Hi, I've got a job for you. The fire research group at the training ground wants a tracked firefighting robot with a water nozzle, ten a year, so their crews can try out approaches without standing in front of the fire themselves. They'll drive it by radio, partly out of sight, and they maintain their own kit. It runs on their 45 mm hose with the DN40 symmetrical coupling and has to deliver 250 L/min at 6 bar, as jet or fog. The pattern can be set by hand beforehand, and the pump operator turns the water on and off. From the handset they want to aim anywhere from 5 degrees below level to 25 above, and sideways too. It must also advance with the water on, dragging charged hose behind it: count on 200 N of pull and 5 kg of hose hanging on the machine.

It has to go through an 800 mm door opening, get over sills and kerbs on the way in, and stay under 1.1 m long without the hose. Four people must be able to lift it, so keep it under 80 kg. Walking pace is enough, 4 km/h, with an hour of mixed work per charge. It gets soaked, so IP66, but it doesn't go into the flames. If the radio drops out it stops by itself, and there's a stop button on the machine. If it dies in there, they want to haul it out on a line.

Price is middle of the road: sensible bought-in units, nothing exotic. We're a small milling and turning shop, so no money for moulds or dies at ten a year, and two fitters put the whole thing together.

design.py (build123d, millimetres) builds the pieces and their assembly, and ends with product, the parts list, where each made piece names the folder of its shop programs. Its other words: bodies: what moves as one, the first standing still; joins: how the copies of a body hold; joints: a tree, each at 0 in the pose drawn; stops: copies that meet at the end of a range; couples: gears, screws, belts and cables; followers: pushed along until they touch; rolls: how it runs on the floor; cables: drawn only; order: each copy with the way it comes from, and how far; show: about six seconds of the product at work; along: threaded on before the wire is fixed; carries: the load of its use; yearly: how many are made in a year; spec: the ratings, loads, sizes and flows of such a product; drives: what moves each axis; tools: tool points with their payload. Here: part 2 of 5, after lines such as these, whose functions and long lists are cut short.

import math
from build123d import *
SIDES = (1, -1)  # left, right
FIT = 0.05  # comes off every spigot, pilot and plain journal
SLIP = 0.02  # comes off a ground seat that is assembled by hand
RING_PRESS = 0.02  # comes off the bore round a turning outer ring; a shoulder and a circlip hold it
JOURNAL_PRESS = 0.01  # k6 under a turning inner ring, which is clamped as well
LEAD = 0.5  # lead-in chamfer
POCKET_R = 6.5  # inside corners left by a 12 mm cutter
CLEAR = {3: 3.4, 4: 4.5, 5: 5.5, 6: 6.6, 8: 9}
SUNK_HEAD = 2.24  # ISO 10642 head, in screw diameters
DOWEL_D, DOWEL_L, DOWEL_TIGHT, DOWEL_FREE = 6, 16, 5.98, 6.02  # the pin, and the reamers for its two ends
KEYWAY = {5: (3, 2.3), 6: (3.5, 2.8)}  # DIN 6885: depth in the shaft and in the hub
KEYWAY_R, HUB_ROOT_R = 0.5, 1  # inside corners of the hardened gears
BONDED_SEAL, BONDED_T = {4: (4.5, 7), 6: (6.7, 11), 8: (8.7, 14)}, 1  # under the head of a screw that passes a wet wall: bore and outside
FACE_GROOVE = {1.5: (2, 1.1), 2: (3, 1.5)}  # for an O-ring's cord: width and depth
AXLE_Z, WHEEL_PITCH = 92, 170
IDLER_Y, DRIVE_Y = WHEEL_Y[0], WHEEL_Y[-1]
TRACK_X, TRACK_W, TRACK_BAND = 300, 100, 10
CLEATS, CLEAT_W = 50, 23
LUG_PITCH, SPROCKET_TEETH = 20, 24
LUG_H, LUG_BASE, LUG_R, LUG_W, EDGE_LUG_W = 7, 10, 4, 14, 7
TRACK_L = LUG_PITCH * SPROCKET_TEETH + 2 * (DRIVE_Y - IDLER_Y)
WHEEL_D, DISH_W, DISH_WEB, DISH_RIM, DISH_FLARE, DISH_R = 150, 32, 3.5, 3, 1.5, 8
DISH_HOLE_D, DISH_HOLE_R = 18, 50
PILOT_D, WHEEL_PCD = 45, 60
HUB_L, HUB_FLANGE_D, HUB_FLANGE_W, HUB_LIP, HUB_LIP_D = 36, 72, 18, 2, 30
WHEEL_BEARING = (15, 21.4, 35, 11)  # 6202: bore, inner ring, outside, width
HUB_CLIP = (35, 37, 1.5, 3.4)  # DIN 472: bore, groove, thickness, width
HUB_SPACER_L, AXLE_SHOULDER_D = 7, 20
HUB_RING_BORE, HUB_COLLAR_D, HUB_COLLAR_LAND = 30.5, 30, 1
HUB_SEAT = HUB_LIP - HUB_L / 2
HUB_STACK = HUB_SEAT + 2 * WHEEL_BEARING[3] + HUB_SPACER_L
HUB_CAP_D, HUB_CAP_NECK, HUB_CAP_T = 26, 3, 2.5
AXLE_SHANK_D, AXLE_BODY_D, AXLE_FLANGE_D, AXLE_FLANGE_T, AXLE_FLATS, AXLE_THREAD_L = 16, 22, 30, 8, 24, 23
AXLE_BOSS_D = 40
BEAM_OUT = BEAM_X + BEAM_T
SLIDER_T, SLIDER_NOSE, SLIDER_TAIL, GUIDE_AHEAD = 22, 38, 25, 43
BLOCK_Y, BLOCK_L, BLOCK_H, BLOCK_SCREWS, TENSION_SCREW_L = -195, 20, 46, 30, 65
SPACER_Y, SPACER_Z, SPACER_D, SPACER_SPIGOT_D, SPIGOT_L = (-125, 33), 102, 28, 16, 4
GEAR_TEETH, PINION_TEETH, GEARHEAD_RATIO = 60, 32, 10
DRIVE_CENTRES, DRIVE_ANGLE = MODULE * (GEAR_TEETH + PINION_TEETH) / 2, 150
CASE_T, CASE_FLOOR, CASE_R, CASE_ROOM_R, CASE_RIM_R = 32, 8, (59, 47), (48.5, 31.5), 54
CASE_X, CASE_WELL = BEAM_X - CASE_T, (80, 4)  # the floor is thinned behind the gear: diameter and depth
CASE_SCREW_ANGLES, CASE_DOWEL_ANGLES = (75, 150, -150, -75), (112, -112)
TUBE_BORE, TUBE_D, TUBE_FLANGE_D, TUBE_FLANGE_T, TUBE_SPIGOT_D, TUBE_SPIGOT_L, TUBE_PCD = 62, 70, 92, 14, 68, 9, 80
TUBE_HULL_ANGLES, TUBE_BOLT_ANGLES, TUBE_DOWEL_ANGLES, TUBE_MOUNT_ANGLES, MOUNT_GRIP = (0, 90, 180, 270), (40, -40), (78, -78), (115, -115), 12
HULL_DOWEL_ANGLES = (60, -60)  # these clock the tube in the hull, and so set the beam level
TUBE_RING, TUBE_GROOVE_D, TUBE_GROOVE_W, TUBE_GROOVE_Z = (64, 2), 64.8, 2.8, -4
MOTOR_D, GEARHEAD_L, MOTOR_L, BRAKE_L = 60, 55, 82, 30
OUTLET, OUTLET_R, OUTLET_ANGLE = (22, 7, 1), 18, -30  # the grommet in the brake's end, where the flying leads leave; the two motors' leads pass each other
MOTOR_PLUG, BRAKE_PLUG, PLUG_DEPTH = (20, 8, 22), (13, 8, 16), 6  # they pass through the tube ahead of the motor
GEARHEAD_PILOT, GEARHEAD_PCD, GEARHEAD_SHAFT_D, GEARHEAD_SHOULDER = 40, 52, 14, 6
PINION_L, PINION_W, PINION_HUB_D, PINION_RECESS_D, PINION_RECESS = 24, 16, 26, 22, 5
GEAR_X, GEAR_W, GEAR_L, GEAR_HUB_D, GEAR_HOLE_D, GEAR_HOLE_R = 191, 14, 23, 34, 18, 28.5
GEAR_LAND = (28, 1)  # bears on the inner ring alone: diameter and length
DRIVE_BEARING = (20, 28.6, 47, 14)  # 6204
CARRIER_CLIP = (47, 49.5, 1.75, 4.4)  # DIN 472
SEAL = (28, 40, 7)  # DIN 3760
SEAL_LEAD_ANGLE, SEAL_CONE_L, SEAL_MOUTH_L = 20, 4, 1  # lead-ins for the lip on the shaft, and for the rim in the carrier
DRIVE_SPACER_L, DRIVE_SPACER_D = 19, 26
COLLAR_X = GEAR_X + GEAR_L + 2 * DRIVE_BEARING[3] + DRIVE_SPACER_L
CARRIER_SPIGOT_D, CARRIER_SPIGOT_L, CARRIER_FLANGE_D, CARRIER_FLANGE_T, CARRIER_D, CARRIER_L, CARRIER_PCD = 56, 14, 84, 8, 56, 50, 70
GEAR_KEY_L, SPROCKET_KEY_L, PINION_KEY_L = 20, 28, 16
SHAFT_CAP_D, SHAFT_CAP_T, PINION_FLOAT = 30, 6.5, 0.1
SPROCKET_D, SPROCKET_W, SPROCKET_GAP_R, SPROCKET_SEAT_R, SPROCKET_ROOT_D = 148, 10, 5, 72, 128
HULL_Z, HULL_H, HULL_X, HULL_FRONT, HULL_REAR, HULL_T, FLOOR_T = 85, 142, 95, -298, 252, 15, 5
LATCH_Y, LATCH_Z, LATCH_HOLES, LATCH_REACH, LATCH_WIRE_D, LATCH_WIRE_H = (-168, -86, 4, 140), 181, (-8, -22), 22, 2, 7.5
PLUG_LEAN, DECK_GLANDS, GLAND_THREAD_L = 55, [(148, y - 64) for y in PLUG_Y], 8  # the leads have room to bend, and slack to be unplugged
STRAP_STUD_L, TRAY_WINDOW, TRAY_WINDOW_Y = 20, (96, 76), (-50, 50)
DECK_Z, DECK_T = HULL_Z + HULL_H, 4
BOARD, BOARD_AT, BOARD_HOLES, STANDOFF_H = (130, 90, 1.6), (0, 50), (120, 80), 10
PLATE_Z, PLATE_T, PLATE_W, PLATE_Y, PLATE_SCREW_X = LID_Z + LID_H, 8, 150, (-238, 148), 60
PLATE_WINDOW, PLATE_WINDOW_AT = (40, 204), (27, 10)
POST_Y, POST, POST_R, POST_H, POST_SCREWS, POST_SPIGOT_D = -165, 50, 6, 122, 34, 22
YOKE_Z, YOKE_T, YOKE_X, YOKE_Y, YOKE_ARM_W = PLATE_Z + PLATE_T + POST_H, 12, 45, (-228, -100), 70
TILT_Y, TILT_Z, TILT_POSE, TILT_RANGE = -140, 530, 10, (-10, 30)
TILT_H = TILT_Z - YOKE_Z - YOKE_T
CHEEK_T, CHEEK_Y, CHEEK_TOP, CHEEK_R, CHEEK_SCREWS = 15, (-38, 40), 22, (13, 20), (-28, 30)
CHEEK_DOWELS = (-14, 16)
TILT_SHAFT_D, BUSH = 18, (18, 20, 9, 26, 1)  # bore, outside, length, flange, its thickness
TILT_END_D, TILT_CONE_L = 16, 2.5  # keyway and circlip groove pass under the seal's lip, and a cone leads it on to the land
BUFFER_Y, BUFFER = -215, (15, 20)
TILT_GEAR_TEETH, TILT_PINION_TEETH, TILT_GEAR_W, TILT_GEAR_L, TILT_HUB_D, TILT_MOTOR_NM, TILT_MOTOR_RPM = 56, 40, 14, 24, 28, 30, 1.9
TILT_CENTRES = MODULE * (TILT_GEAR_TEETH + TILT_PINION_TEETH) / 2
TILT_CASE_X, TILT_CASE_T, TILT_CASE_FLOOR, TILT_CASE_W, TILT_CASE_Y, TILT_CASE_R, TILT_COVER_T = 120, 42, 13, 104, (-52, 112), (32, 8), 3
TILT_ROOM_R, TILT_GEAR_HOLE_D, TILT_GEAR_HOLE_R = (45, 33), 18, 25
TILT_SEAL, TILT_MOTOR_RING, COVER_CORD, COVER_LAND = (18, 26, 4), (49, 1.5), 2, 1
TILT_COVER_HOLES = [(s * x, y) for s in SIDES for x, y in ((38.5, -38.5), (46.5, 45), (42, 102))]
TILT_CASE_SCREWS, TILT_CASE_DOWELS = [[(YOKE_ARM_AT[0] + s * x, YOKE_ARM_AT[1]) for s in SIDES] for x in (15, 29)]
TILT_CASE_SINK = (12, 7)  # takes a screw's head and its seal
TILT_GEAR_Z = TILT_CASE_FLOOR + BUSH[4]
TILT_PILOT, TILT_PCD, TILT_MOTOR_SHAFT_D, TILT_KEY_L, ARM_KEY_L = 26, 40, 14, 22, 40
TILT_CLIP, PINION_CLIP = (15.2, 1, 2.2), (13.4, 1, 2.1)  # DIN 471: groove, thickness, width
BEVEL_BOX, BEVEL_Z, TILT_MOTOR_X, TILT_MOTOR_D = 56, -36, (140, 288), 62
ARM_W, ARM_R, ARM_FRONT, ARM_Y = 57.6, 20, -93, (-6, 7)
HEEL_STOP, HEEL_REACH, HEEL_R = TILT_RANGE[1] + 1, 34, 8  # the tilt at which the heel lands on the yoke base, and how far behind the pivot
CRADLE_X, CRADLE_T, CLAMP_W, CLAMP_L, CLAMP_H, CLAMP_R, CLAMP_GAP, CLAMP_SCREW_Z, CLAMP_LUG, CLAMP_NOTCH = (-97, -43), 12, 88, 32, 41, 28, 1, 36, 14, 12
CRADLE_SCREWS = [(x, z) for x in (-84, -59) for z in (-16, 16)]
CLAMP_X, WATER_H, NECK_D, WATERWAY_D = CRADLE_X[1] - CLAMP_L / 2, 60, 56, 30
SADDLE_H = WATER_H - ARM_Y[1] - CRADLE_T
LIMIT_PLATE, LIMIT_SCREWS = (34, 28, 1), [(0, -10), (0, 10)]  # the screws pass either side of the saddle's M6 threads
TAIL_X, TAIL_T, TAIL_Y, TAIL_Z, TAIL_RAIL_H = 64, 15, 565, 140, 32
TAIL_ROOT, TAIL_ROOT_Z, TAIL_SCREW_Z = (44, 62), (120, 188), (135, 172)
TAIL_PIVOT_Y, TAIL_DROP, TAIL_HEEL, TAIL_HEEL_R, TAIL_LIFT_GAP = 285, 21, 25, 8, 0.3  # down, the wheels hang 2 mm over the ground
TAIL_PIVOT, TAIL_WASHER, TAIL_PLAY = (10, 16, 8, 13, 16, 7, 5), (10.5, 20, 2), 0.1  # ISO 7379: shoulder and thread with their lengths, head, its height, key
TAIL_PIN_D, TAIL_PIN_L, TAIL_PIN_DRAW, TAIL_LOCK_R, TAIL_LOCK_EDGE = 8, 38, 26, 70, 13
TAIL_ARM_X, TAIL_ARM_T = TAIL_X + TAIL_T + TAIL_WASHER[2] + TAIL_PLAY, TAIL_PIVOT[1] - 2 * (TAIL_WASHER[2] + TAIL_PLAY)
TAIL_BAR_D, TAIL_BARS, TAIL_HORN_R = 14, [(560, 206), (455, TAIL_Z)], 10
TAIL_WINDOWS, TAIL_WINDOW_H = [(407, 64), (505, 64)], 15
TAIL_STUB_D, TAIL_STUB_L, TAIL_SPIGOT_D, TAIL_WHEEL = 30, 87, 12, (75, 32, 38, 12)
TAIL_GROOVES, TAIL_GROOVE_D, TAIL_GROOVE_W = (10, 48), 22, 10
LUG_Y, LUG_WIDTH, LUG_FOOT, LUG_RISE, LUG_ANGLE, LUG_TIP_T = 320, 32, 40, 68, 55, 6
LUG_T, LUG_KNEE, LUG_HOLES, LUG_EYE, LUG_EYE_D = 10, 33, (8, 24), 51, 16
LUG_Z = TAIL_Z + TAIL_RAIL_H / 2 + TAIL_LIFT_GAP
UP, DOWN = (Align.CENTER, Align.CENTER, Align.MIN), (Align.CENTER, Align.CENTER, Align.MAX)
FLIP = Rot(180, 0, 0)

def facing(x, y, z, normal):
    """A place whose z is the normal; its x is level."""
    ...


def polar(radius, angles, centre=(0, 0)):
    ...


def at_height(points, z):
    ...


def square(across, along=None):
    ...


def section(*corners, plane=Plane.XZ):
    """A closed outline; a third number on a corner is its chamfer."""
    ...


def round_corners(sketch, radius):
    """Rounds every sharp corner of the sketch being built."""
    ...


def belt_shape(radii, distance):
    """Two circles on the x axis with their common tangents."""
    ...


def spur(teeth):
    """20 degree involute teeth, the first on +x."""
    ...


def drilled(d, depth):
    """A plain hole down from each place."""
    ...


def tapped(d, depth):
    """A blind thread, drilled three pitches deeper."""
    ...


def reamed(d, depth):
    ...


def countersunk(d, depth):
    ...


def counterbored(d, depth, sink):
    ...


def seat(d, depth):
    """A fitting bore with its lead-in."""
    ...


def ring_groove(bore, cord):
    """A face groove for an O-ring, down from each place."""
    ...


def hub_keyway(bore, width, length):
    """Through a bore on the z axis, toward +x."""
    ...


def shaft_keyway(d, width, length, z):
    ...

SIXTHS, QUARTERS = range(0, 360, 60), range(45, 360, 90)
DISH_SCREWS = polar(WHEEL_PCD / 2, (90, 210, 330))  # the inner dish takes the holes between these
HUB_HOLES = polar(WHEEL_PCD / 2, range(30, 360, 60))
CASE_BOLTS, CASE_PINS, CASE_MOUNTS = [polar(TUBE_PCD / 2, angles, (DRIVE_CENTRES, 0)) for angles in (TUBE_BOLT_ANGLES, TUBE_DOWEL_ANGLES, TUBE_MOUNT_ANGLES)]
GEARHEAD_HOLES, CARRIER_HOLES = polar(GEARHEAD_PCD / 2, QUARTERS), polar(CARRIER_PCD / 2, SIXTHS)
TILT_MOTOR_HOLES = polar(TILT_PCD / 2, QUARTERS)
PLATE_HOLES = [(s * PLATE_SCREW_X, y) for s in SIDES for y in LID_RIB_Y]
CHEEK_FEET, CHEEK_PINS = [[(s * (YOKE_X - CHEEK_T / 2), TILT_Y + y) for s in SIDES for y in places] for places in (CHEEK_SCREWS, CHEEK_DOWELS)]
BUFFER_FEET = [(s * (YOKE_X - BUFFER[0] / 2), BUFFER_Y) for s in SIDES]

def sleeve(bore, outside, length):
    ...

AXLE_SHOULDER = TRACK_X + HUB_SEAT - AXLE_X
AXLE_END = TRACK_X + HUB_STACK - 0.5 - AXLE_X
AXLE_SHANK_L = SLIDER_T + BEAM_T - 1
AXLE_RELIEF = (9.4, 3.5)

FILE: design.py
def make_stub_axle():
    shank, journal, tip = (AXLE_SHANK_D - FIT) / 2, (WHEEL_BEARING[0] - SLIP) / 2, -AXLE_SHANK_L - AXLE_THREAD_L
    relief_r, relief_z = AXLE_RELIEF[0] / 2, -AXLE_SHANK_L - AXLE_RELIEF[1]
    with BuildPart() as axle:
        revolve(section(
            (0, tip), (6, tip, 1.2), (6, relief_z), (relief_r, relief_z), (relief_r, -AXLE_SHANK_L), (shank, -AXLE_SHANK_L, LEAD), (shank, 0),
            (AXLE_FLANGE_D / 2, 0), (AXLE_FLANGE_D / 2, AXLE_FLANGE_T, LEAD), (AXLE_BODY_D / 2, AXLE_FLANGE_T), (AXLE_BODY_D / 2, AXLE_SHOULDER - 4),
            (AXLE_SHOULDER_D / 2, AXLE_SHOULDER - 2), (AXLE_SHOULDER_D / 2, AXLE_SHOULDER), (journal, AXLE_SHOULDER), (journal, AXLE_END, LEAD), (0, AXLE_END)))
        with Locations(*[(0, e * AXLE_FLATS, 0) for e in (-1, 1)]):
            Box(AXLE_FLANGE_D, AXLE_FLATS, AXLE_FLANGE_T, align=UP, mode=Mode.SUBTRACT)  # spanner flats
        with Locations((0, 0, AXLE_END)):
            tapped(8, 16)
    return axle.part


def make_axle_boss():
    return sleeve(AXLE_SHANK_D, AXLE_BOSS_D, SLIDER_T)


def make_hub():
    end, flange, pilot, bore = HUB_L / 2, HUB_FLANGE_W / 2, (PILOT_D - FIT) / 2, (WHEEL_BEARING[2] - RING_PRESS) / 2
    groove, slot = HUB_CLIP[1] / 2, HUB_STACK + HUB_CLIP[2] + 0.1
    with BuildPart() as hub:
        revolve(section(
            (HUB_LIP_D / 2, -end), (pilot, -end, LEAD), (pilot, -flange), (HUB_FLANGE_D / 2, -flange, LEAD), (HUB_FLANGE_D / 2, flange, LEAD), (pilot, flange), (pilot, end, LEAD),
            (bore, end, LEAD), (bore, slot), (groove, slot), (groove, HUB_STACK), (bore, HUB_STACK), (bore, HUB_SEAT), (HUB_LIP_D / 2, HUB_SEAT)))
        with Locations(*at_height(HUB_HOLES, flange)):
            drilled(6, HUB_FLANGE_W)
    return hub.part


def make_hub_spacer():
    """Between the inner rings; its collar lies in the hub ring, and keeps it in line for the axle."""
    bore, nose, collar, low, high = (WHEEL_BEARING[0] + 0.2) / 2, AXLE_SHOULDER_D / 2, HUB_COLLAR_D / 2, HUB_COLLAR_LAND, HUB_SPACER_L - HUB_COLLAR_LAND
    with BuildPart() as spacer:
        revolve(section((bore, 0, LEAD), (nose, 0, 0.3), (nose, low), (collar, low, 0.3), (collar, high, 0.3), (nose, high), (nose, HUB_SPACER_L, 0.3), (bore, HUB_SPACER_L, LEAD)))
    return spacer.part


def make_hub_ring():
    """Between the outer rings, so that the second bearing is pressed home without loading its balls."""
    return sleeve(HUB_RING_BORE, WHEEL_BEARING[2] - 2 * FIT, HUB_SPACER_L)


def make_hub_cap():
    top, bore = HUB_CAP_NECK + HUB_CAP_T, CLEAR[8] / 2
    with BuildPart() as cap:
        revolve(section((bore, 0), (AXLE_SHOULDER_D / 2, 0, 0.3), (AXLE_SHOULDER_D / 2, HUB_CAP_NECK), (HUB_CAP_D / 2, HUB_CAP_NECK), (HUB_CAP_D / 2, top, LEAD), (bore, top)))
    return cap.part


def make_wheel_dish():
    rim = WHEEL_D / 2
    with BuildPart() as dish:
        with BuildSketch(Plane.XZ) as half:
            add(section((PILOT_D / 2, 0, LEAD), (rim, 0, 1), (rim, DISH_W, LEAD), (rim - DISH_RIM, DISH_W), (rim - DISH_RIM - DISH_FLARE, DISH_WEB), (PILOT_D / 2, DISH_WEB), plane=Plane.XY))
            fillet(half.vertices().sort_by_distance((rim - DISH_RIM - DISH_FLARE, DISH_WEB, 0))[0], DISH_R)
        revolve()
        for d, points in ((DISH_HOLE_D, polar(DISH_HOLE_R, SIXTHS)), (CLEAR[6], DISH_SCREWS)):
            with Locations(*at_height(points, DISH_WEB)):
                drilled(d, DISH_WEB)
    return dish.part


def make_sprocket():
    """The toothed web stands 4 mm clear of both dishes, so the lugs press dirt out of its gaps sideways."""
    gap, root = belt_shape((SPROCKET_GAP_R, SPROCKET_GAP_R + 2), 7), SPROCKET_ROOT_D / 2 + SPROCKET_GAP_R
    end, flange, pilot, bore = HUB_L / 2, HUB_FLANGE_W / 2, (PILOT_D - FIT) / 2, DRIVE_BEARING[0] / 2
    with BuildPart() as sprocket:
        with BuildSketch():
            Circle(SPROCKET_D / 2)
            with PolarLocations(SPROCKET_SEAT_R, SPROCKET_TEETH):
                add(gap, mode=Mode.SUBTRACT)
            with PolarLocations((root + SPROCKET_SEAT_R) / 2, SPROCKET_TEETH):
                SlotCenterToCenter(SPROCKET_SEAT_R - root, 2 * SPROCKET_GAP_R, mode=Mode.SUBTRACT)
        extrude(amount=SPROCKET_W / 2, both=True)
        revolve(section((0, -end), (pilot, -end, LEAD), (pilot, -flange), (HUB_FLANGE_D / 2, -flange, LEAD), (HUB_FLANGE_D / 2, flange, LEAD), (pilot, flange), (pilot, end, LEAD), (0, end)))
        with Locations((0, 0, end), Pos(0, 0, -end) * FLIP):
            seat(2 * bore, HUB_L)
        hub_keyway(2 * bore, 6, HUB_L)
        for d, points in ((DISH_HOLE_D, polar(DISH_HOLE_R, SIXTHS)), (6, HUB_HOLES)):
            with Locations(*at_height(points, flange)):
                drilled(d, HUB_FLANGE_W)
    return sprocket.part


# ---------------------------------------------------------------- track drives

TUBE_L = CASE_X - HULL_X


def make_motor_tube():
    bore, flange, spigot, groove = TUBE_BORE / 2, TUBE_FLANGE_D / 2, (TUBE_SPIGOT_D - FIT) / 2, TUBE_GROOVE_D / 2
    low, high = TUBE_GROOVE_Z - TUBE_GROOVE_W / 2, TUBE_GROOVE_Z + TUBE_GROOVE_W / 2
    with BuildPart() as tube:
        revolve(section(
            (bore, -TUBE_SPIGOT_L), (spigot, -TUBE_SPIGOT_L, LEAD), (spigot, low), (groove, low), (groove, high), (spigot, high), (spigot, 0),
            (flange, 0, LEAD), (flange, TUBE_FLANGE_T), (TUBE_D / 2, TUBE_FLANGE_T), (TUBE_D / 2, TUBE_L - TUBE_FLANGE_T), (flange, TUBE_L - TUBE_FLANGE_T),
            (flange, TUBE_L, LEAD), (bore, TUBE_L, LEAD)))
        with Locations(*at_height(polar(TUBE_PCD / 2, TUBE_HULL_ANGLES), TUBE_FLANGE_T), *at_height(polar(TUBE_PCD / 2, TUBE_BOLT_ANGLES + TUBE_MOUNT_ANGLES), TUBE_L)):
            drilled(6, TUBE_FLANGE_T)
        with Locations(*at_height(polar(TUBE_PCD / 2, TUBE_DOWEL_ANGLES), TUBE_L), *[p * FLIP for p in at_height(polar(TUBE_PCD / 2, HULL_DOWEL_ANGLES), 0)]):
            reamed(DOWEL_TIGHT, DOWEL_L / 2)
    return tube.part


def make_gear_case():
    """The output shaft is the z axis; the motor lies toward +x."""
    motor = (DRIVE_CENTRES, 0)
    with BuildPart() as case:
        extrude(belt_shape(CASE_R, DRIVE_CENTRES), CASE_T)
        with BuildSketch(Plane.XY.offset(CASE_FLOOR)) as room:
            Circle(CASE_ROOM_R[0])
            with Locations(motor):
                Circle(CASE_ROOM_R[1])
            round_corners(room, 3)
        extrude(amount=CASE_T, mode=Mode.SUBTRACT)
        with Locations((0, 0, CASE_FLOOR)):
            drilled(*CASE_WELL)
        with Locations(Pos(*motor) * FLIP):
            seat(GEARHEAD_PILOT, CASE_FLOOR)
        with Locations(*[(DRIVE_CENTRES + x, y, CASE_FLOOR) for x, y in GEARHEAD_HOLES]):
            drilled(CLEAR[5], CASE_FLOOR)
        with Locations(*at_height(CASE_BOLTS, CASE_T)):
            drilled(CLEAR[6], CASE_T)
        with Locations(*at_height(CASE_MOUNTS, CASE_T)):
            counterbored(6, CASE_T, CASE_T - MOUNT_GRIP)
        with Locations(*[p * FLIP for p in at_height(CASE_PINS, 0)]):
            reamed(DOWEL_FREE, DOWEL_L / 2 + 1)
        with Locations(*at_height(polar(CASE_RIM_R, CASE_SCREW_ANGLES), CASE_T)):
            tapped(5, 12)
        with Locations(*at_height(polar(CASE_RIM_R, CASE_DOWEL_ANGLES), CASE_T)):
            reamed(DOWEL_TIGHT, DOWEL_L / 2)
    return case.part


def circle_edges(part, d, z):
    return [e for e in part.edges().filter_by(GeomType.CIRCLE) if abs(2 * e.radius - d) < 1e-6 and abs(e.arc_center.Z - z) < 1e-6]


def gear(teeth, bore, key, start, end, hub_d, length):
    """Teeth from start to end on a keyed bore, with a hub from 0 to length."""
    root, reach = start or end, bore / 2 + KEYWAY[key][1]
    with BuildPart() as wheel:
        extrude(Pos(0, 0, start) * spur(teeth), end - start, dir=(0, 0, 1))
        Cylinder(hub_d / 2, length, align=UP)
        fillet(circle_edges(wheel, hub_d, root), HUB_ROOT_R)
        with Locations((0, 0, length)):
            drilled(bore, length)
        with Locations(FLIP):
            seat(bore, length)
        with BuildSketch():
            with Locations((reach / 2, 0)):
                RectangleRounded(reach, key, KEYWAY_R)
        extrude(amount=length, mode=Mode.SUBTRACT)
    return wheel.part


def make_drive_gear():
    with BuildPart() as wheel:
        add(gear(GEAR_TEETH, DRIVE_BEARING[0], 6, 0, GEAR_W, GEAR_HUB_D, GEAR_L))
        with Locations((0, 0, GEAR_L - GEAR_LAND[1])):
            add(make_washer(GEAR_LAND[0], GEAR_HUB_D + 1, GEAR_LAND[1]), mode=Mode.SUBTRACT)
        with Locations(*at_height(polar(GEAR_HOLE_R, range(30, 360, 60)), GEAR_W)):
            drilled(GEAR_HOLE_D, GEAR_W)
    return wheel.part


def make_drive_pinion():
    with BuildPart() as pinion:
        add(gear(PINION_TEETH, GEARHEAD_SHAFT_D, 5, PINION_L - PINION_W, PINION_L, PINION_HUB_D, PINION_L))
        with Locations((0, 0, PINION_L)):
            drilled(PINION_RECESS_D, PINION_RECESS)
        fillet(circle_edges(pinion, PINION_RECESS_D, PINION_L - PINION_RECESS), HUB_ROOT_R)
    return pinion.part


SHAFT_ENDS = (GEAR_X + 0.5 - COLLAR_X, TRACK_X + HUB_L / 2 - 0.5 - COLLAR_X)
COLLAR_L = TRACK_X - HUB_L / 2 - COLLAR_X
SEAL_SLOPE = math.tan(math.radians(SEAL_LEAD_ANGLE))
JOURNAL_END = GEAR_X + GEAR_L + LEAD - COLLAR_X
SHAFT_KEYS = ((GEAR_KEY_L, GEAR_X + GEAR_L / 2 + 0.5 - COLLAR_X), (SPROCKET_KEY_L, TRACK_X - COLLAR_X))  # length, place


def make_drive_shaft():
    (inner, outer), keyed, journal, collar = SHAFT_ENDS, (DRIVE_BEARING[0] - SLIP) / 2, (DRIVE_BEARING[0] + JOURNAL_PRESS) / 2, SEAL[0] / 2
    with BuildPart() as shaft:
        revolve(section(
            (0, inner), (keyed, inner, LEAD), (keyed, JOURNAL_END), (journal, JOURNAL_END), (journal, 0), (collar, 0, LEAD), (collar, COLLAR_L - SEAL_CONE_L),
            (collar - SEAL_SLOPE * SEAL_CONE_L, COLLAR_L), (keyed, COLLAR_L), (keyed, outer, LEAD), (0, outer)))
        for length, z in SHAFT_KEYS:
            shaft_keyway(DRIVE_BEARING[0], 6, length, z)
        with Locations((0, 0, outer), Pos(0, 0, inner) * FLIP):
            tapped(8, 16)
    return shaft.part


def make_shaft_cap():
    """Clamps a hub against its shoulder, on a countersunk M8 screw."""
    bore, sink, rim = CLEAR[8] / 2, SUNK_HEAD * 8 / 2, SHAFT_CAP_D / 2
    with BuildPart() as cap:
        revolve(section((bore, 0, 0.3), (rim, 0, 0.3), (rim, SHAFT_CAP_T, 1), (sink, SHAFT_CAP_T), (bore, SHAFT_CAP_T - sink + bore)))
    return cap.part


def make_drive_spacer():
    return sleeve(DRIVE_BEARING[0] + 0.2, DRIVE_SPACER_D, DRIVE_SPACER_L)


CARRIER_GROOVE = GEAR_X + GEAR_L - BEAM_OUT


def make_bearing_carrier():
    """The standing outer rings slide into an H7 bore, between a shoulder and a circlip."""
    spigot, flange, bore, groove = (CARRIER_SPIGOT_D - FIT) / 2, CARRIER_FLANGE_D / 2, DRIVE_BEARING[2] / 2, CARRIER_CLIP[1] / 2
    shoulder, slot = COLLAR_X - BEAM_OUT, CARRIER_GROOVE - CARRIER_CLIP[2] - 0.1
    with BuildPart() as carrier:
        revolve(section(
            (bore, -CARRIER_SPIGOT_L, LEAD), (spigot, -CARRIER_SPIGOT_L, LEAD), (spigot, 0), (flange, 0, LEAD), (flange, CARRIER_FLANGE_T, LEAD), (CARRIER_D / 2, CARRIER_FLANGE_T),
            (CARRIER_D / 2, CARRIER_L, 2), (SEAL[1] / 2 + SEAL_SLOPE * SEAL_MOUTH_L, CARRIER_L), (SEAL[1] / 2, CARRIER_L - SEAL_MOUTH_L), (SEAL[1] / 2, shoulder),
            (bore, shoulder), (bore, CARRIER_GROOVE), (groove, CARRIER_GROOVE), (groove, slot), (bore, slot)))
        with Locations(*at_height(CARRIER_HOLES, CARRIER_FLANGE_T)):
            drilled(CLEAR[6], CARRIER_FLANGE_T)
    return carrier.part


# ---------------------------------------------------------------- turret

def make_turret_plate():
    """The post's axis is the z axis."""
    with BuildPart() as plate:
        with BuildSketch():
            with Locations((0, sum(PLATE_Y) / 2 - POST_Y)):
                RectangleRounded(PLATE_W, PLATE_Y[1] - PLATE_Y[0], 10)
            with Locations(*[(s * PLATE_WINDOW_AT[0], PLATE_WINDOW_AT[1] - POST_Y) for s in SIDES]):
                RectangleRounded(*PLATE_WINDOW, 10, mode=Mode.SUBTRACT)
        extrude(amount=PLATE_T)
        with Locations((0, 0, PLATE_T)):
            drilled(POST_SPIGOT_D, PLATE_T)
        with Locations(*[p * FLIP for p in at_height(square(POST_SCREWS), 0)]):
            countersunk(8, PLATE_T)
        with Locations(*[(x, y - POST_Y, PLATE_T) for x, y in PLATE_HOLES]):
            countersunk(6, PLATE_T)
    return plate.part


def make_post():
    spigot = (POST_SPIGOT_D - FIT) / 2
    with BuildPart() as post:
        with BuildSketch():
            RectangleRounded(POST, POST, POST_R)
        extrude(amount=POST_H)
        revolve(section((0, -SPIGOT_L), (spigot, -SPIGOT_L, LEAD), (spigot, POST_H + SPIGOT_L, LEAD), (0, POST_H + SPIGOT_L)))
        with Locations(*at_height(square(POST_SCREWS), POST_H), *[p * FLIP for p in at_height(square(POST_SCREWS), 0)]):
            tapped(8, 20)
    return post.part


def make_yoke_base():
    """The post's axis is the z axis; the arm carries the tilt case."""
    front, rear = [y - POST_Y for y in YOKE_Y]
    with BuildPart() as base:
        with BuildSketch() as outline:
            Polygon((YOKE_X, front), (YOKE_X, rear), (-TILT_CASE_X, rear), (-TILT_CASE_X, rear - YOKE_ARM_W), (-YOKE_X, rear - YOKE_ARM_W), (-YOKE_X, front), align=None)
            fillet(outline.vertices().sort_by_distance((-YOKE_X, rear - YOKE_ARM_W, 0))[0], POCKET_R)
        extrude(amount=YOKE_T)
        with Locations((0, 0, YOKE_T)):
            drilled(POST_SPIGOT_D, YOKE_T)
        with Locations(*at_height(square(POST_SCREWS), YOKE_T)):
            countersunk(8, YOKE_T)
        for d, points in ((CLEAR[6], CHEEK_FEET), (DOWEL_FREE, CHEEK_PINS), (4, BUFFER_FEET)):
            with Locations(*[(x, y - POST_Y, YOKE_T) for x, y in points]):
                drilled(d, YOKE_T)
        with Locations(*[facing(-TILT_CASE_X, TILT_Y - POST_Y + y, YOKE_T / 2, (-1, 0, 0)) for y, _ in TILT_CASE_SCREWS]):
            tapped(6, 17)
        with Locations(*[facing(-TILT_CASE_X, TILT_Y - POST_Y + y, YOKE_T / 2, (-1, 0, 0)) for y, _ in TILT_CASE_DOWELS]):
            reamed(DOWEL_TIGHT, DOWEL_L / 2)
    return base.part


def make_cheek():
    """The tilt axis is the z axis."""
    with BuildPart() as cheek:
        with BuildSketch() as outline:
            with Locations((CHEEK_Y[0], -TILT_H)):
                Rectangle(CHEEK_Y[1] - CHEEK_Y[0], TILT_H + CHEEK_TOP, align=Align.MIN)
            for x, radius in zip(CHEEK_Y, CHEEK_R):
                fillet(outline.vertices().sort_by_distance((x, CHEEK_TOP, 0))[0], radius)
        extrude(amount=CHEEK_T)
        with Locations((0, 0, CHEEK_T), FLIP):
            seat(BUSH[1], CHEEK_T)
        with Locations(*[facing(x, -TILT_H, CHEEK_T / 2, (0, -1, 0)) for x in CHEEK_SCREWS]):
            tapped(6, 15)
        with Locations(*[facing(x, -TILT_H, CHEEK_T / 2, (0, -1, 0)) for x in CHEEK_DOWELS]):
            reamed(DOWEL_TIGHT, DOWEL_L / 2)
    return cheek.part


TILT_GEAR_AT = -TILT_CASE_X - TILT_GEAR_Z  # the gear's inner face along the shaft
TILT_SHAFT_END = TILT_GEAR_AT - TILT_GEAR_L - 3
TILT_KEYS = ((TILT_SHAFT_D, 6, ARM_KEY_L, 0), (TILT_END_D, 5, TILT_KEY_L, TILT_GEAR_AT - TILT_GEAR_L / 2))  # shaft, width, length, place


def make_tilt_shaft():
    land, end, groove, clip = (TILT_SHAFT_D - FIT) / 2, (TILT_END_D - FIT) / 2, TILT_CLIP[0] / 2, TILT_GEAR_AT - TILT_GEAR_L
    slot = clip - TILT_CLIP[1] - 0.1
    with BuildPart() as shaft:
        revolve(section(
            (0, TILT_SHAFT_END), (end, TILT_SHAFT_END, LEAD), (end, slot), (groove, slot), (groove, clip), (end, clip), (end, TILT_GEAR_AT + LEAD),
            (land, TILT_GEAR_AT + LEAD + TILT_CONE_L), (land, YOKE_X, 1), (0, YOKE_X)))
        for key in TILT_KEYS:
            shaft_keyway(*key)
    return shaft.part


def tilt_case_outline():
    with BuildSketch() as outline:
        with Locations((0, sum(TILT_CASE_Y) / 2)):
            Rectangle(TILT_CASE_W, TILT_CASE_Y[1] - TILT_CASE_Y[0])
        for y, radius in zip(TILT_CASE_Y, TILT_CASE_R):
            fillet([v for v in outline.vertices() if abs(v.Y - y) < 1e-6], radius)
    return outline.sketch


def tilt_room(margin=0):
    return Rot(0, 0, 90) * belt_shape([r + margin for r in TILT_ROOM_R], TILT_CENTRES)


def make_tilt_case():
    """The tilt axis is the z axis; the motor lies toward +y. Shaft, motor, screws and cover each have a seal."""
    groove_w, groove_h = FACE_GROOVE[COVER_CORD]
    with BuildPart() as case:
        extrude(tilt_case_outline(), TILT_CASE_T)
        extrude(Pos(0, 0, TILT_CASE_FLOOR) * tilt_room(), TILT_CASE_T, dir=(0, 0, 1), mode=Mode.SUBTRACT)
        with BuildSketch(Plane.XY.offset(TILT_CASE_T)):
            add(tilt_room(COVER_LAND + groove_w))
            add(tilt_room(COVER_LAND), mode=Mode.SUBTRACT)
        extrude(amount=groove_h, dir=(0, 0, -1), mode=Mode.SUBTRACT)
        with Locations((0, 0, TILT_CASE_FLOOR)):
            seat(BUSH[1], TILT_CASE_FLOOR)
        with Locations(FLIP):
            seat(*TILT_SEAL[1:])
        with Locations(Pos(0, TILT_CENTRES) * FLIP):
            seat(TILT_PILOT, TILT_CASE_FLOOR)
            ring_groove(*TILT_MOTOR_RING)
        with Locations(*[(x, TILT_CENTRES + y, TILT_CASE_FLOOR) for x, y in TILT_MOTOR_HOLES]):
            counterbored(5, TILT_CASE_FLOOR, 6)
        with Locations(*at_height(TILT_CASE_SCREWS, TILT_CASE_FLOOR)):
            drilled(CLEAR[6], TILT_CASE_FLOOR)
            drilled(*TILT_CASE_SINK)
        with Locations(*[p * FLIP for p in at_height(TILT_CASE_DOWELS, 0)]):
            reamed(DOWEL_FREE, DOWEL_L / 2 + 0.5)
        with Locations(*at_height(TILT_COVER_HOLES, TILT_CASE_T)):
            tapped(4, 11)
    return case.part


def make_tilt_cover():
    with BuildPart() as cover:
        extrude(tilt_case_outline(), TILT_COVER_T)
        with Locations(*at_height(TILT_COVER_HOLES, TILT_COVER_T)):
            drilled(CLEAR[4], TILT_COVER_T)
    return cover.part

def make_tilt_gear():
    with BuildPart() as wheel:
        add(gear(TILT_GEAR_TEETH, TILT_END_D, 5, 0, TILT_GEAR_W, TILT_HUB_D, TILT_GEAR_L))
        with Locations(*at_height(polar(TILT_GEAR_HOLE_R, range(30, 360, 60)), TILT_GEAR_W)):
            drilled(TILT_GEAR_HOLE_D, TILT_GEAR_W)
    return wheel.part


def make_tilt_pinion():
    return gear(TILT_PINION_TEETH, TILT_MOTOR_SHAFT_D, 5, 0, TILT_GEAR_W, TILT_HUB_D, TILT_GEAR_L)


def make_cradle_arm():
    """The tilt axis is the z axis; the heel meets the yoke base just past full elevation, before the hose reaches the lid."""
    drop = TILT_H - HEEL_R
    with BuildPart() as arm:
        with BuildSketch() as outline:
            add(Rot(0, 0, HEEL_STOP - math.degrees(math.atan2(drop, HEEL_REACH))) * belt_shape((ARM_R, HEEL_R), math.hypot(drop, HEEL_REACH)))
            with Locations((ARM_FRONT, ARM_Y[0])):
                Rectangle(-ARM_FRONT, ARM_Y[1] - ARM_Y[0], align=Align.MIN)
            fillet([v for v in outline.vertices() if -ARM_R < v.X < -ARM_R / 2], 11)
        extrude(amount=ARM_W / 2, both=True)
        with Locations((0, 0, ARM_W / 2)):
            seat(TILT_SHAFT_D, ARM_W)
        with Locations(Rot(0, 0, 90)):
            hub_keyway(TILT_SHAFT_D, 6, ARM_W)
        with Locations(facing(0, ARM_R, 0, (0, 1, 0))):
            drilled(6, ARM_R - TILT_SHAFT_D / 2)  # set screw on the key
        with Locations(*[facing(x, ARM_Y[1], z, (0, 1, 0)) for x, z in CRADLE_SCREWS]):
            drilled(6, ARM_Y[1] - ARM_Y[0])
    return arm.part


def make_cradle_plate():
    with BuildPart() as plate:
        with BuildSketch():
            with Locations((sum(CRADLE_X) / 2 - CLAMP_X, 0)):
                RectangleRounded(CRADLE_X[1] - CRADLE_X[0], CLAMP_W, 2)
        extrude(amount=CRADLE_T)
        with Locations(*[(x - CLAMP_X, y, CRADLE_T) for x, y in CRADLE_SCREWS]):
            countersunk(6, CRADLE_T)
        with Locations(*[(0, s * CLAMP_SCREW_Z, CRADLE_T) for s in SIDES]):
            drilled(CLEAR[6], CRADLE_T)
    return plate.part


LIMIT_FACE = facing(-CLAMP_W / 2, -(SADDLE_H + CLAMP_GAP) / 2, 0, (-1, 0, 0))  # the saddle's left side


def make_saddle():
    """The water axis is the z axis."""
    with BuildPart() as saddle:
        with BuildSketch():
            with Locations((0, -SADDLE_H)):
                Rectangle(CLAMP_W, SADDLE_H - CLAMP_GAP, align=(Align.CENTER, Align.MIN))
            Circle(NECK_D / 2, mode=Mode.SUBTRACT)
        extrude(amount=CLAMP_L / 2, both=True)
        with Locations(*[facing(s * CLAMP_SCREW_Z, y, 0, (0, way, 0)) for s in SIDES for y, way in ((-CLAMP_GAP, 1), (-SADDLE_H, -1))]):
            tapped(6, 14.5)
        with Locations(*[LIMIT_FACE * p for p in at_height(LIMIT_SCREWS, 0)]):
            tapped(3, 6)
    return saddle.part


def make_limit_plate():
    """Laser-marked with the largest nozzle that may be fitted: 250 L/min at 6 bar."""
    with BuildPart() as plate:
        with BuildSketch():
            RectangleRounded(*LIMIT_PLATE[:2], 3)
        extrude(amount=LIMIT_PLATE[2])
        with Locations(*at_height(LIMIT_SCREWS, LIMIT_PLATE[2])):
            drilled(CLEAR[3], LIMIT_PLATE[2])
    return plate.part


def make_clamp_cap():
    with BuildPart() as cap:
        with BuildSketch() as outline:
            with Locations((0, CLAMP_GAP)):
                Rectangle(CLAMP_W, CLAMP_H - CLAMP_GAP, align=(Align.CENTER, Align.MIN))
            fillet(outline.vertices().group_by(Axis.Y)[-1], CLAMP_R)
            Circle(NECK_D / 2, mode=Mode.SUBTRACT)
        extrude(amount=CLAMP_L / 2, both=True)
        with Locations(*[facing(s * CLAMP_SCREW_Z, CLAMP_H, 0, (0, 1, 0)) for s in SIDES]):
            drilled(CLEAR[6], CLAMP_H)
        with BuildSketch(Plane.ZX.offset(CLAMP_LUG)):
            with Locations(*[(0, s * (CLAMP_SCREW_Z + CLAMP_W / 2)) for s in SIDES]):
                SlotCenterToCenter(CLAMP_W, CLAMP_NOTCH, rotation=90)
        extrude(amount=CLAMP_H, mode=Mode.SUBTRACT)
    return cap.part


# ---------------------------------------------------------------- tail

def make_tail_bracket():
    """x back from the hull, y up from the tail's pivot; it has a pin hole for each of the tail's two places."""
    pivot, top, (low, high) = (TAIL_PIVOT_Y - HULL_REAR, 0), LUG_Z - TAIL_Z, [z - TAIL_Z for z in TAIL_ROOT_Z]
    locks = polar(TAIL_LOCK_R, (0, -TAIL_DROP), pivot)
    end, bottom = locks[0][0] + TAIL_LOCK_EDGE, round(locks[1][1]) - TAIL_LOCK_EDGE
    with BuildPart() as bracket:
        with BuildSketch() as outline:
            Polygon((0, low), (TAIL_ROOT[0], low), (end - 2 * TAIL_LOCK_EDGE, bottom), (end, bottom), (end, top), (TAIL_ROOT[1], top), (TAIL_ROOT[0], high), (0, high), align=None)
            fillet([v for v in outline.vertices() if v.X > 0 and v.Y < high], POCKET_R)
        extrude(amount=TAIL_T)
        for d, points in ((TAIL_PIVOT[2], [pivot]), (TAIL_PIN_D + TAIL_PLAY, locks)):
            with Locations(*at_height(points, TAIL_T)):
                drilled(d, TAIL_T)
        with Locations(*[facing(0, z - TAIL_Z, TAIL_T / 2, (-1, 0, 0)) for z in TAIL_SCREW_Z]):
            tapped(8, 18)
        with Locations(*[facing(LUG_Y + x - HULL_REAR, top, TAIL_T / 2, (0, 1, 0)) for x in LUG_HOLES]):
            tapped(6, 17)
    return bracket.part


def make_tail_arm():
    """x back and y up from the pivot. Lowered, its heel lands on the hull with the pin holes in line; raised, its back meets the lug's foot."""
    end, rail, reach = TAIL_Y - TAIL_PIVOT_Y, TAIL_RAIL_H / 2, TAIL_PIVOT_Y - HULL_REAR - TAIL_HEEL_R
    bars = [(y - TAIL_PIVOT_Y, z - TAIL_Z) for y, z in TAIL_BARS]
    with BuildPart() as arm:
        with BuildSketch() as outline:
            with Locations((end / 2, 0)):
                SlotCenterToCenter(end, TAIL_RAIL_H)
            add(Rot(0, 0, 180 + TAIL_DROP + math.degrees(math.atan2(TAIL_HEEL, reach))) * belt_shape((rail, TAIL_HEEL_R), math.hypot(TAIL_HEEL, reach)))
            with Locations((bars[0][0], bars[0][1] / 2)):
                SlotCenterToCenter(bars[0][1], 2 * TAIL_HORN_R, rotation=90)
            round_corners(outline, POCKET_R)
            for y, length in TAIL_WINDOWS:
                with Locations((y - TAIL_PIVOT_Y, 0)):
                    SlotOverall(length, TAIL_WINDOW_H, mode=Mode.SUBTRACT)
        extrude(amount=TAIL_ARM_T)
        for d, points in ((TAIL_PIVOT[0] + TAIL_PLAY, [(0, 0)]), (TAIL_PIN_D + TAIL_PLAY, [(TAIL_LOCK_R, 0)]), (TAIL_SPIGOT_D, [(end, 0)]), (CLEAR[6], bars)):
            with Locations(*at_height(points, TAIL_ARM_T)):
                drilled(d, TAIL_ARM_T)
    return arm.part


def make_tail_bar():
    with BuildPart() as bar:
        revolve(section((0, -TAIL_ARM_X), (TAIL_BAR_D / 2, -TAIL_ARM_X, LEAD), (TAIL_BAR_D / 2, TAIL_ARM_X, LEAD), (0, TAIL_ARM_X)))
        with Locations((0, 0, TAIL_ARM_X), Pos(0, 0, -TAIL_ARM_X) * FLIP):
            tapped(6, 15)
    return bar.part


def make_tail_stub():
    spigot, length = (TAIL_SPIGOT_D - FIT) / 2, round(TAIL_ARM_T) - 1
    with BuildPart() as stub:
        revolve(section((0, -length), (spigot, -length, LEAD), (spigot, 0), (TAIL_STUB_D / 2, 0, LEAD), (TAIL_STUB_D / 2, TAIL_STUB_L, 2), (0, TAIL_STUB_L)))
        with Locations(*[(0, 0, z - TAIL_GROOVE_W / 2) for z in TAIL_GROOVES]):
            add(make_washer(TAIL_GROOVE_D, TAIL_STUB_D + 1, TAIL_GROOVE_W), mode=Mode.SUBTRACT)
        with Locations((0, 0, TAIL_STUB_L)):
            tapped(10, 19)
        with Locations(Pos(0, 0, -length) * FLIP):
            tapped(8, 24)
    return stub.part


LUG_LEG = Pos(LUG_FOOT, 0) * Rot(0, 0, LUG_ANGLE)  # x along the leg's underside


def make_strap_lug():
    """x to the rear, y up from its foot. A shackle goes through the eye; one lug skids the robot on its locked tracks."""
    tip = polar(LUG_RISE, [LUG_ANGLE], (LUG_FOOT, 0))[0]
    with BuildPart() as lug:
        with BuildSketch() as outline:
            Polygon((0, 0), (LUG_FOOT, 0), tip, *polar(LUG_TIP_T, [LUG_ANGLE + 90], tip), (LUG_KNEE, LUG_T), (0, LUG_T), align=None)
            fillet(outline.vertices().sort_by_distance((LUG_KNEE, LUG_T, 0))[0], POCKET_R)
        extrude(amount=LUG_WIDTH / 2, both=True)
        with Locations(LUG_LEG * facing(LUG_EYE, 0, 0, (0, -1, 0))):
            drilled(LUG_EYE_D, LUG_T)
        with Locations(*[facing(x, LUG_T, 0, (0, 1, 0)) for x in LUG_HOLES]):
            drilled(CLEAR[6], LUG_T)
    return lug.part


# ---------------------------------------------------------------- standard parts

CAP_HEAD = {3: (5.5, 2.5), 4: (7, 3), 5: (8.5, 4), 6: (10, 5), 8: (13, 6)}  # ISO 4762: head, key
BUTTON_KEY = {3: 2, 4: 2.5, 5: 3, 6: 4, 8: 5}
BUTTON_HEAD = {3: 5.7, 4: 7.6, 5: 9.5, 6: 10.5, 8: 14}


def hexagon(flats, z0, z1, mode=Mode.ADD):
    with BuildSketch(Plane.XY.offset(z0)) as outline:
        RegularPolygon(flats / 2, 6, major_radius=False)
    extrude(outline.sketch, z1 - z0, dir=(0, 0, 1), mode=mode)


def rod(d, z0, z1, mode=Mode.ADD):
    with Locations((0, 0, z0)):
        Cylinder(d / 2, z1 - z0, align=UP, mode=mode)


def make_cap_screw(d, length):
    head, key = CAP_HEAD[d]
    with BuildPart() as screw:
        revolve(section((0, -length), (d / 2, -length, 0.1 * d), (d / 2, 0), (head / 2, 0), (head / 2, d, 0.08 * d), (0, d)))
        hexagon(key, 0.45 * d, d, Mode.SUBTRACT)
    return screw.part


def make_button_screw(d, length):
    head, high = BUTTON_HEAD[d] / 2, 0.55 * d
    with BuildPart() as screw:
        revolve(section((0, -length), (d / 2, -length, 0.1 * d), (d / 2, 0), (head, 0), (head, 0.15 * high), (0.8 * head, 0.6 * high), (0.45 * head, high), (0, high)))
        hexagon(BUTTON_KEY[d], 0.35 * high, high, Mode.SUBTRACT)
    return screw.part


def make_sunk_screw(d, length):
    head = SUNK_HEAD * d / 2
    with BuildPart() as screw:
        revolve(section((0, -length), (d / 2, -length, 0.1 * d), (d / 2, d / 2 - head), (head, 0), (0, 0)))
        hexagon(BUTTON_KEY[d], -0.4 * d, 0, Mode.SUBTRACT)
    return screw.part


def make_tension_screw():
    with BuildPart() as screw:
        revolve(section((0, -TENSION_SCREW_L), (5, -TENSION_SCREW_L, 0.6), (5, 0), (0, 0)))
        hexagon(16, 0, 6.4)
    return screw.part


def make_set_screw():
    with BuildPart() as screw:
        revolve(section((0, -8), (3, -8, 0.6), (3, 0), (0, 0)))
        hexagon(3, -3, 0, Mode.SUBTRACT)
    return screw.part


def make_shoulder_screw(shoulder, length, d, thread_l, head, high, key):
    radius, tip = (shoulder - 2 * SLIP) / 2, -length - thread_l
    with BuildPart() as screw:
        revolve(section((0, tip), (d / 2, tip, 0.8), (d / 2, -length), (radius, -length), (radius, 0), (head / 2, 0), (head / 2, high, 0.8), (0, high)))
        hexagon(key, high / 2 - 0.5, high, Mode.SUBTRACT)
    return screw.part


def make_lock_pin():
    """One piece with its handle and button; the two balls that lock it behind the bracket are left off"""
    with BuildPart() as pin:
        revolve(section((0, -TAIL_PIN_L), (TAIL_PIN_D / 2, -TAIL_PIN_L, 1.2), (TAIL_PIN_D / 2, 0), (6, 0), (6, 2.5), (4, 2.5), (4, 21.5, 0.6), (0, 21.5)))
        with BuildSketch(Plane.XY.offset(2.5)):
            SlotOverall(40, 15)
        extrude(amount=15)
    return pin.part


def make_nut(d, flats, height, insert=0):
    with BuildPart() as nut:
        hexagon(flats, 0, height)
        rod(0.92 * flats, 0, height + insert)
        rod(d, 0, height + insert, Mode.SUBTRACT)
    return nut.part


def make_washer(bore, outside, thickness):
    with BuildPart() as washer:
        rod(outside, 0, thickness)
        rod(bore, 0, thickness, Mode.SUBTRACT)
    return washer.part


def make_bonded_seal(d):
    return make_washer(*BONDED_SEAL[d], BONDED_T)


def make_strap_stud():
    with BuildPart() as stud_:
        rod(5, 0, STRAP_STUD_L)
    return stud_.part


def make_inner_ring(bearing):
    return sleeve(bearing[0], bearing[1], bearing[3])


def make_outer_ring(bearing):
    return sleeve(bearing[1] + 0.6, bearing[2], bearing[3])


def make_dowel():
    with BuildPart() as dowel:
        revolve(section((0, 0), (DOWEL_D / 2, 0, LEAD), (DOWEL_D / 2, DOWEL_L, LEAD), (0, DOWEL_L)))
    return dowel.part


def make_key(width, length):
    with BuildPart() as key:
        with BuildSketch():
            SlotOverall(length, width)
        extrude(amount=width)
        chamfer(key.edges().group_by(Axis.Z)[-1], 0.25)
    return key.part


def make_circlip(groove, thickness, width, inside):
    """Drawn sprung into its groove, with the gap toward -y."""
    way, gap = -1 if inside else 1, 0.2 * groove
    with BuildPart() as clip:
        with BuildSketch():
            Circle(groove / 2 + (0 if inside else width))
            Circle(groove / 2 - (width if inside else 0), mode=Mode.SUBTRACT)
            with Locations(*polar(groove / 2 + way * 0.8 * width, (-112, -68))):
                Circle(0.75 * width)
                Circle(0.35 * width, mode=Mode.SUBTRACT)
            Rectangle(gap, groove, align=(Align.CENTER, Align.MAX), mode=Mode.SUBTRACT)
        extrude(amount=thickness)
    return clip.part


def make_o_ring(bore, cord):
    with BuildPart() as ring:
        Torus((bore + cord) / 2, cord / 2)
    return ring.part


def make_cord(d, outline):
    """A ring of round cord as it lies in its groove."""
    path = outline.wire()
    with BuildPart() as cord:
        with BuildSketch(Plane(path @ 0, z_dir=path % 0)):
            Circle(d / 2)
        sweep(path=path)
    return cord.part


def make_shaft_seal():
    (lip, outside), width = (d / 2 for d in SEAL[:2]), SEAL[2]
    with BuildPart() as seal:
        revolve(section((outside, 0, 0.5), (outside, width, 0.5), (outside - 2, width), (outside - 2, 2), (lip + 2.2, 2), (lip + 2.5, width - 0.5), (lip + 1.5, width - 0.4), (lip, 5), (lip + 1.4, 2), (lip, 0.7), (lip, 0.3), (lip + 1.5, 0)))
    return seal.part


def make_tilt_seal():
    lip, outside, width = (TILT_SEAL[0] - FIT) / 2, TILT_SEAL[1] / 2, TILT_SEAL[2]
    with BuildPart() as seal:
        revolve(section((outside, 0, 0.3), (outside, width, 0.3), (outside - 1, width), (outside - 1, 1.2), (lip + 1.4, 1.2), (lip + 1.6, width - 0.3), (lip + 0.8, width - 0.3), (lip, 3), (lip + 0.8, 1.2), (lip, 0.5), (lip, 0.2), (lip + 0.8, 0)))
    return seal.part


def make_bush():
    bore, outside, length, flange, thick = BUSH
    with BuildPart() as bush:
        revolve(section((bore / 2, thick - length), (outside / 2, thick - length, 0.4), (outside / 2, 0), (flange / 2, 0), (flange / 2, thick), (bore / 2, thick)))
    return bush.part


def make_buffer():
    with BuildPart() as buffer:
        rod(BUFFER[0], 0, BUFFER[1])
        fillet(buffer.edges().group_by(Axis.Z)[-1], 2)
        rod(4, -10, 0)
    return buffer.part


def make_gland():
    with BuildPart() as gland:
        revolve(section((3.3, -GLAND_THREAD_L), (6, -GLAND_THREAD_L), (6, 5.5), (8.3, 5.5), (8.3, 17), (6, 22), (3.3, 22)))
        hexagon(15, 0, 3.5)
        rod(6.6, -GLAND_THREAD_L, 22, Mode.SUBTRACT)
    return gland.part


def make_standoff():
    with BuildPart() as standoff:
        hexagon(5.5, 0, STANDOFF_H)
        rod(3, -DECK_T, 0)
        rod(3, STANDOFF_H - 7, STANDOFF_H, Mode.SUBTRACT)
    return standoff.part


def make_latch():
    """Drawn shut, and as one piece, simplified: the bail reaches toward +x, and pulls 2 mm under the lever's pivot through two springs."""
    half, leg, top, trunnion, tail = 7, 10.5, 15, -15, -36
    with BuildPart() as latch:
        with BuildSketch():
            with Locations((-14, 0)):
                RectangleRounded(36, 2 * half, 2)
        extrude(amount=1)
        with BuildSketch(Plane.XZ):
            Polygon((-39, top + 2), (-39, top + 1), (-34, top - 1), (-26, 11), (trunnion, 4), (-3.5, 0.5), (3.5, 0.5), (5, 9), (3, top), (-34, top), align=None)
        extrude(amount=half, both=True)
        with Locations((trunnion, 0, 1)):
            Box(50, 2 * half - 2, top - 2, align=UP, mode=Mode.SUBTRACT)
        with Locations(*[(x, 0, top + 1) for x in LATCH_HOLES]):
            drilled(3.2, top + 1)
            drilled(7, top - 1)
        with Locations((-30, 0, 1)):  # safety catch
            Box(1, 6, top, align=UP)
            with Locations((-1.5, 0, top - 1)):
                Box(4, 6, 1, align=UP)
        with Locations(Pos(0, 0, LATCH_WIRE_H + 2) * Rot(90, 0, 0)):
            rod(3, -half - 0.7, half + 0.7)
        with Locations(Pos(trunnion, 0, LATCH_WIRE_H) * Rot(90, 0, 0)):
            rod(4, -leg - 2.5, leg + 2.5)
        with BuildLine(Plane.XY.offset(LATCH_WIRE_H), mode=Mode.PRIVATE) as bail:
            FilletPolyline((tail, leg), (LATCH_REACH, leg), (LATCH_REACH, -leg), (tail, -leg), radius=3)
        with BuildSketch(Plane.YZ.offset(tail)):
            with Locations((leg, LATCH_WIRE_H)):
                Circle(LATCH_WIRE_D / 2)
        sweep(path=bail.wire())
        with Locations(*[Pos(x, s * leg, LATCH_WIRE_H) * Rot(0, 90, 0) for s in SIDES for x in range(tail + 1, trunnion - 2, 3)]):
            rod(6, 0, 1.5)  # the springs' turns
    return latch.part


def make_tail_wheel():
    d, width, hub, bore = TAIL_WHEEL
    edge = (hub - width) / 2
    with BuildPart() as wheel:
        revolve(section((bore / 2, 0), (13, 0), (13, edge + 7), (d / 2 - 11, edge + 7), (d / 2 - 10, edge), (d / 2, edge), (d / 2, hub - edge), (d / 2 - 10, hub - edge), (d / 2 - 11, hub - edge - 7), (13, hub - edge - 7), (13, hub), (bore / 2, hub)))
        fillet([e for e in wheel.edges().filter_by(GeomType.CIRCLE) if e.radius > d / 2 - 1], 6)
    return wheel.part


# ---------------------------------------------------------------- track

def on_track(distance):
    """A place on the track's inner face, x pointing out of the loop; 0 is the rearmost point."""
    quarter, straight = LUG_PITCH * SPROCKET_TEETH / 4, DRIVE_Y - IDLER_Y
    runs = [(quarter, DRIVE_Y, 0, 0), (straight, DRIVE_Y, 90, -1), (2 * quarter, IDLER_Y, 90, 0), (straight, IDLER_Y, 270, 1), (TRACK_L, DRIVE_Y, 270, 0)]
    for length, y, angle, way in runs:
        if distance <= length:
            return Pos(y + way * distance, 0) * Rot(0, 0, angle + (0 if way else 90 * distance / quarter)) * Pos(WHEEL_D / 2, 0)
        distance -= length


def make_track():
    """x to the rear, y up from the axles, z across."""
    span, tread = DRIVE_Y - IDLER_Y, AXLE_Z - WHEEL_D / 2
    cleat = section((TRACK_BAND - 2, -CLEAT_W / 2 - 2), (tread, -CLEAT_W / 2), (tread, CLEAT_W / 2), (TRACK_BAND - 2, CLEAT_W / 2 + 2), plane=Plane.XY)
    lug = Pos(1, 0) * Rot(0, 0, 180) * belt_shape((LUG_BASE / 2, LUG_R), LUG_H - LUG_R + 1)
    with BuildSketch() as outside:
        SlotCenterToCenter(span, WHEEL_D + 2 * TRACK_BAND)
        with Locations(*[on_track(TRACK_L * k / CLEATS) for k in range(CLEATS)]):
            add(cleat)
        SlotCenterToCenter(span, 2 * AXLE_Z, mode=Mode.INTERSECT)
    with BuildSketch() as inside:
        SlotCenterToCenter(span, WHEEL_D)
        with Locations(*[on_track(LUG_PITCH * k) for k in range(round(TRACK_L / LUG_PITCH))]):
            add(lug, mode=Mode.SUBTRACT)
    lane = (TRACK_W - LUG_W) / 2 - EDGE_LUG_W
    with BuildPart() as track:
        extrude(Pos(0, 0, -TRACK_W / 2) * Face(outside.sketch.wire(), [inside.sketch.wire()]), TRACK_W, dir=(0, 0, 1))
        with BuildSketch(Plane.XY.offset(LUG_W / 2), Plane.XY.offset(-LUG_W / 2 - lane)):  # the wheels' lanes leave drive lugs in the middle and guide lugs at both edges
            SlotCenterToCenter(span, WHEEL_D)
        extrude(amount=lane, mode=Mode.SUBTRACT)
    return track.part


# ---------------------------------------------------------------- bought drive units

MOTOR_END = -GEARHEAD_L - MOTOR_L
GEARHEAD_TIP = GEARHEAD_SHOULDER + PINION_L - PINION_RECESS + PINION_FLOAT
PINION_KEY_Z = (GEARHEAD_SHOULDER + GEARHEAD_TIP) / 2
BRAKE_END = Rot(0, 0, OUTLET_ANGLE) * Pos(OUTLET_R, 0, MOTOR_END - BRAKE_L) * FLIP  # at the grommet, x outward


def make_gearhead():
    pilot, body = (GEARHEAD_PILOT - FIT) / 2, MOTOR_D / 2
    with BuildPart() as case:
        revolve(section((8.6, 3), (pilot, 3, LEAD), (pilot, 0), (body, 0, LEAD), (body, -GEARHEAD_L, LEAD), (5.2, -GEARHEAD_L), (5.2, -46), (24, -46), (24, -15), (8.6, -15)))
        with Locations(*at_height(GEARHEAD_HOLES, 0)):
            drilled(5, 11)
    return case.part


def make_gearhead_output():
    shaft = GEARHEAD_SHAFT_D / 2
    with BuildPart() as output:
        revolve(section((0, GEARHEAD_TIP), (shaft, GEARHEAD_TIP, LEAD), (shaft, GEARHEAD_SHOULDER), (8.55, GEARHEAD_SHOULDER), (8.55, -15.1), (22, -15.1), (22, -23), (0, -23)))
        with PolarLocations(13.3, 3):  # planets on their pins
            rod(6, -25, -23)
            rod(21, -44, -24)
        shaft_keyway(GEARHEAD_SHAFT_D, 5, PINION_KEY_L, PINION_KEY_Z)
        with Locations((0, 0, GEARHEAD_TIP)):
            drilled(5, 14)
    return output.part


def make_motor_stator():
    body, front = MOTOR_D / 2, -GEARHEAD_L
    with BuildPart() as stator:
        revolve(section((5.05, front), (body, front, LEAD), (body, MOTOR_END, LEAD), (5.05, MOTOR_END), (5.05, MOTOR_END + 8), (16.5, MOTOR_END + 8), (16.5, front - 8), (5.05, front - 8)))
    return stator.part


def make_motor_rotor():
    front, back = -GEARHEAD_L, MOTOR_END
    with BuildPart() as rotor:
        rod(5.4, -45, -24)  # sun
        rod(10, back - 12, -45)
        rod(32, back + 8.1, front - 8.1)  # magnets
        rod(48, back - 5, back - 1)  # brake disc
    return rotor.part


def make_motor_brake():
    body, back = MOTOR_D / 2 - 1, MOTOR_END
    with BuildPart() as brake:
        revolve(section((25, back), (body, back), (body, back - BRAKE_L, 1.5), (0, back - BRAKE_L), (0, back - 14), (7, back - 14), (7, back - 5.2), (25, back - 5.2)))
        with BuildSketch(Plane(BRAKE_END)):
            SlotOverall(*OUTLET[:2], rotation=90)
        extrude(amount=OUTLET[2])
    return brake.part


def make_lead_plug(size):
    """On the end of a motor's flying lead; its key and latch are left off"""
    with BuildPart() as plug:
        block(size, -PLUG_DEPTH, 2)
    return plug.part


ALONG_X = Pos(0, 0, BEVEL_Z) * Rot(0, 90, 0)


def make_tilt_gearbox():
    """Bevel box and planetary stages; the output is the z axis, the motor lies toward +x."""
    half = BEVEL_BOX / 2
    with BuildPart() as box:
        with Locations((0, 0, BEVEL_Z)):
            Box(BEVEL_BOX, BEVEL_BOX, BEVEL_BOX)
        chamfer(box.edges().filter_by(Axis.X), 3)
        rod(BEVEL_BOX - 1, BEVEL_Z + half, 0)
        rod(TILT_PILOT - FIT, 0, 3)
        with Locations(ALONG_X):
            rod(BEVEL_BOX - 2, half, TILT_MOTOR_X[0])
            rod(40, -2 * half, -half)  # bearing cap with six bolts
            with PolarLocations(14, 6):
                rod(6, -2 * half - 3, -2 * half)
            rod(14, -2 * half, 4 - 2 * half, Mode.SUBTRACT)
        rod(17.1, -50, 3, Mode.SUBTRACT)
        rod(44.4, -30.2, -19.8, Mode.SUBTRACT)
        with Locations(*at_height(TILT_MOTOR_HOLES, 0)):
            drilled(5, 12)
    return box.part


def make_tilt_motor():
    with BuildPart() as motor:
        with Locations(ALONG_X):
            rod(TILT_MOTOR_D, *TILT_MOTOR_X)
        fillet(motor.edges().group_by(Axis.X)[-1], 5)
        with Locations(ALONG_X):
            rod(11, TILT_MOTOR_X[1], TILT_MOTOR_X[1] + 10)  # cable outlet
    return motor.part


TILT_MOTOR_KEY_Z = TILT_GEAR_Z + TILT_GEAR_L / 2


def make_tilt_output():
    shaft, groove, clip = TILT_MOTOR_SHAFT_D / 2, PINION_CLIP[0] / 2, TILT_GEAR_Z + TILT_GEAR_L
    slot = clip + PINION_CLIP[1] + 0.1
    with BuildPart() as output:
        revolve(section((0, -49), (8.5, -49), (8.5, TILT_GEAR_Z), (shaft, TILT_GEAR_Z), (shaft, clip), (groove, clip), (groove, slot), (shaft, slot), (shaft, clip + 3, LEAD), (0, clip + 3)))
        rod(44, -30, -20)  # crown wheel
        shaft_keyway(TILT_MOTOR_SHAFT_D, 5, TILT_KEY_L, TILT_MOTOR_KEY_Z)
    return output.part


# ---------------------------------------------------------------- nozzle: x runs back along the water axis

def about_x(*corners):
    revolve(section(*corners, plane=Plane.XY), Axis.X)
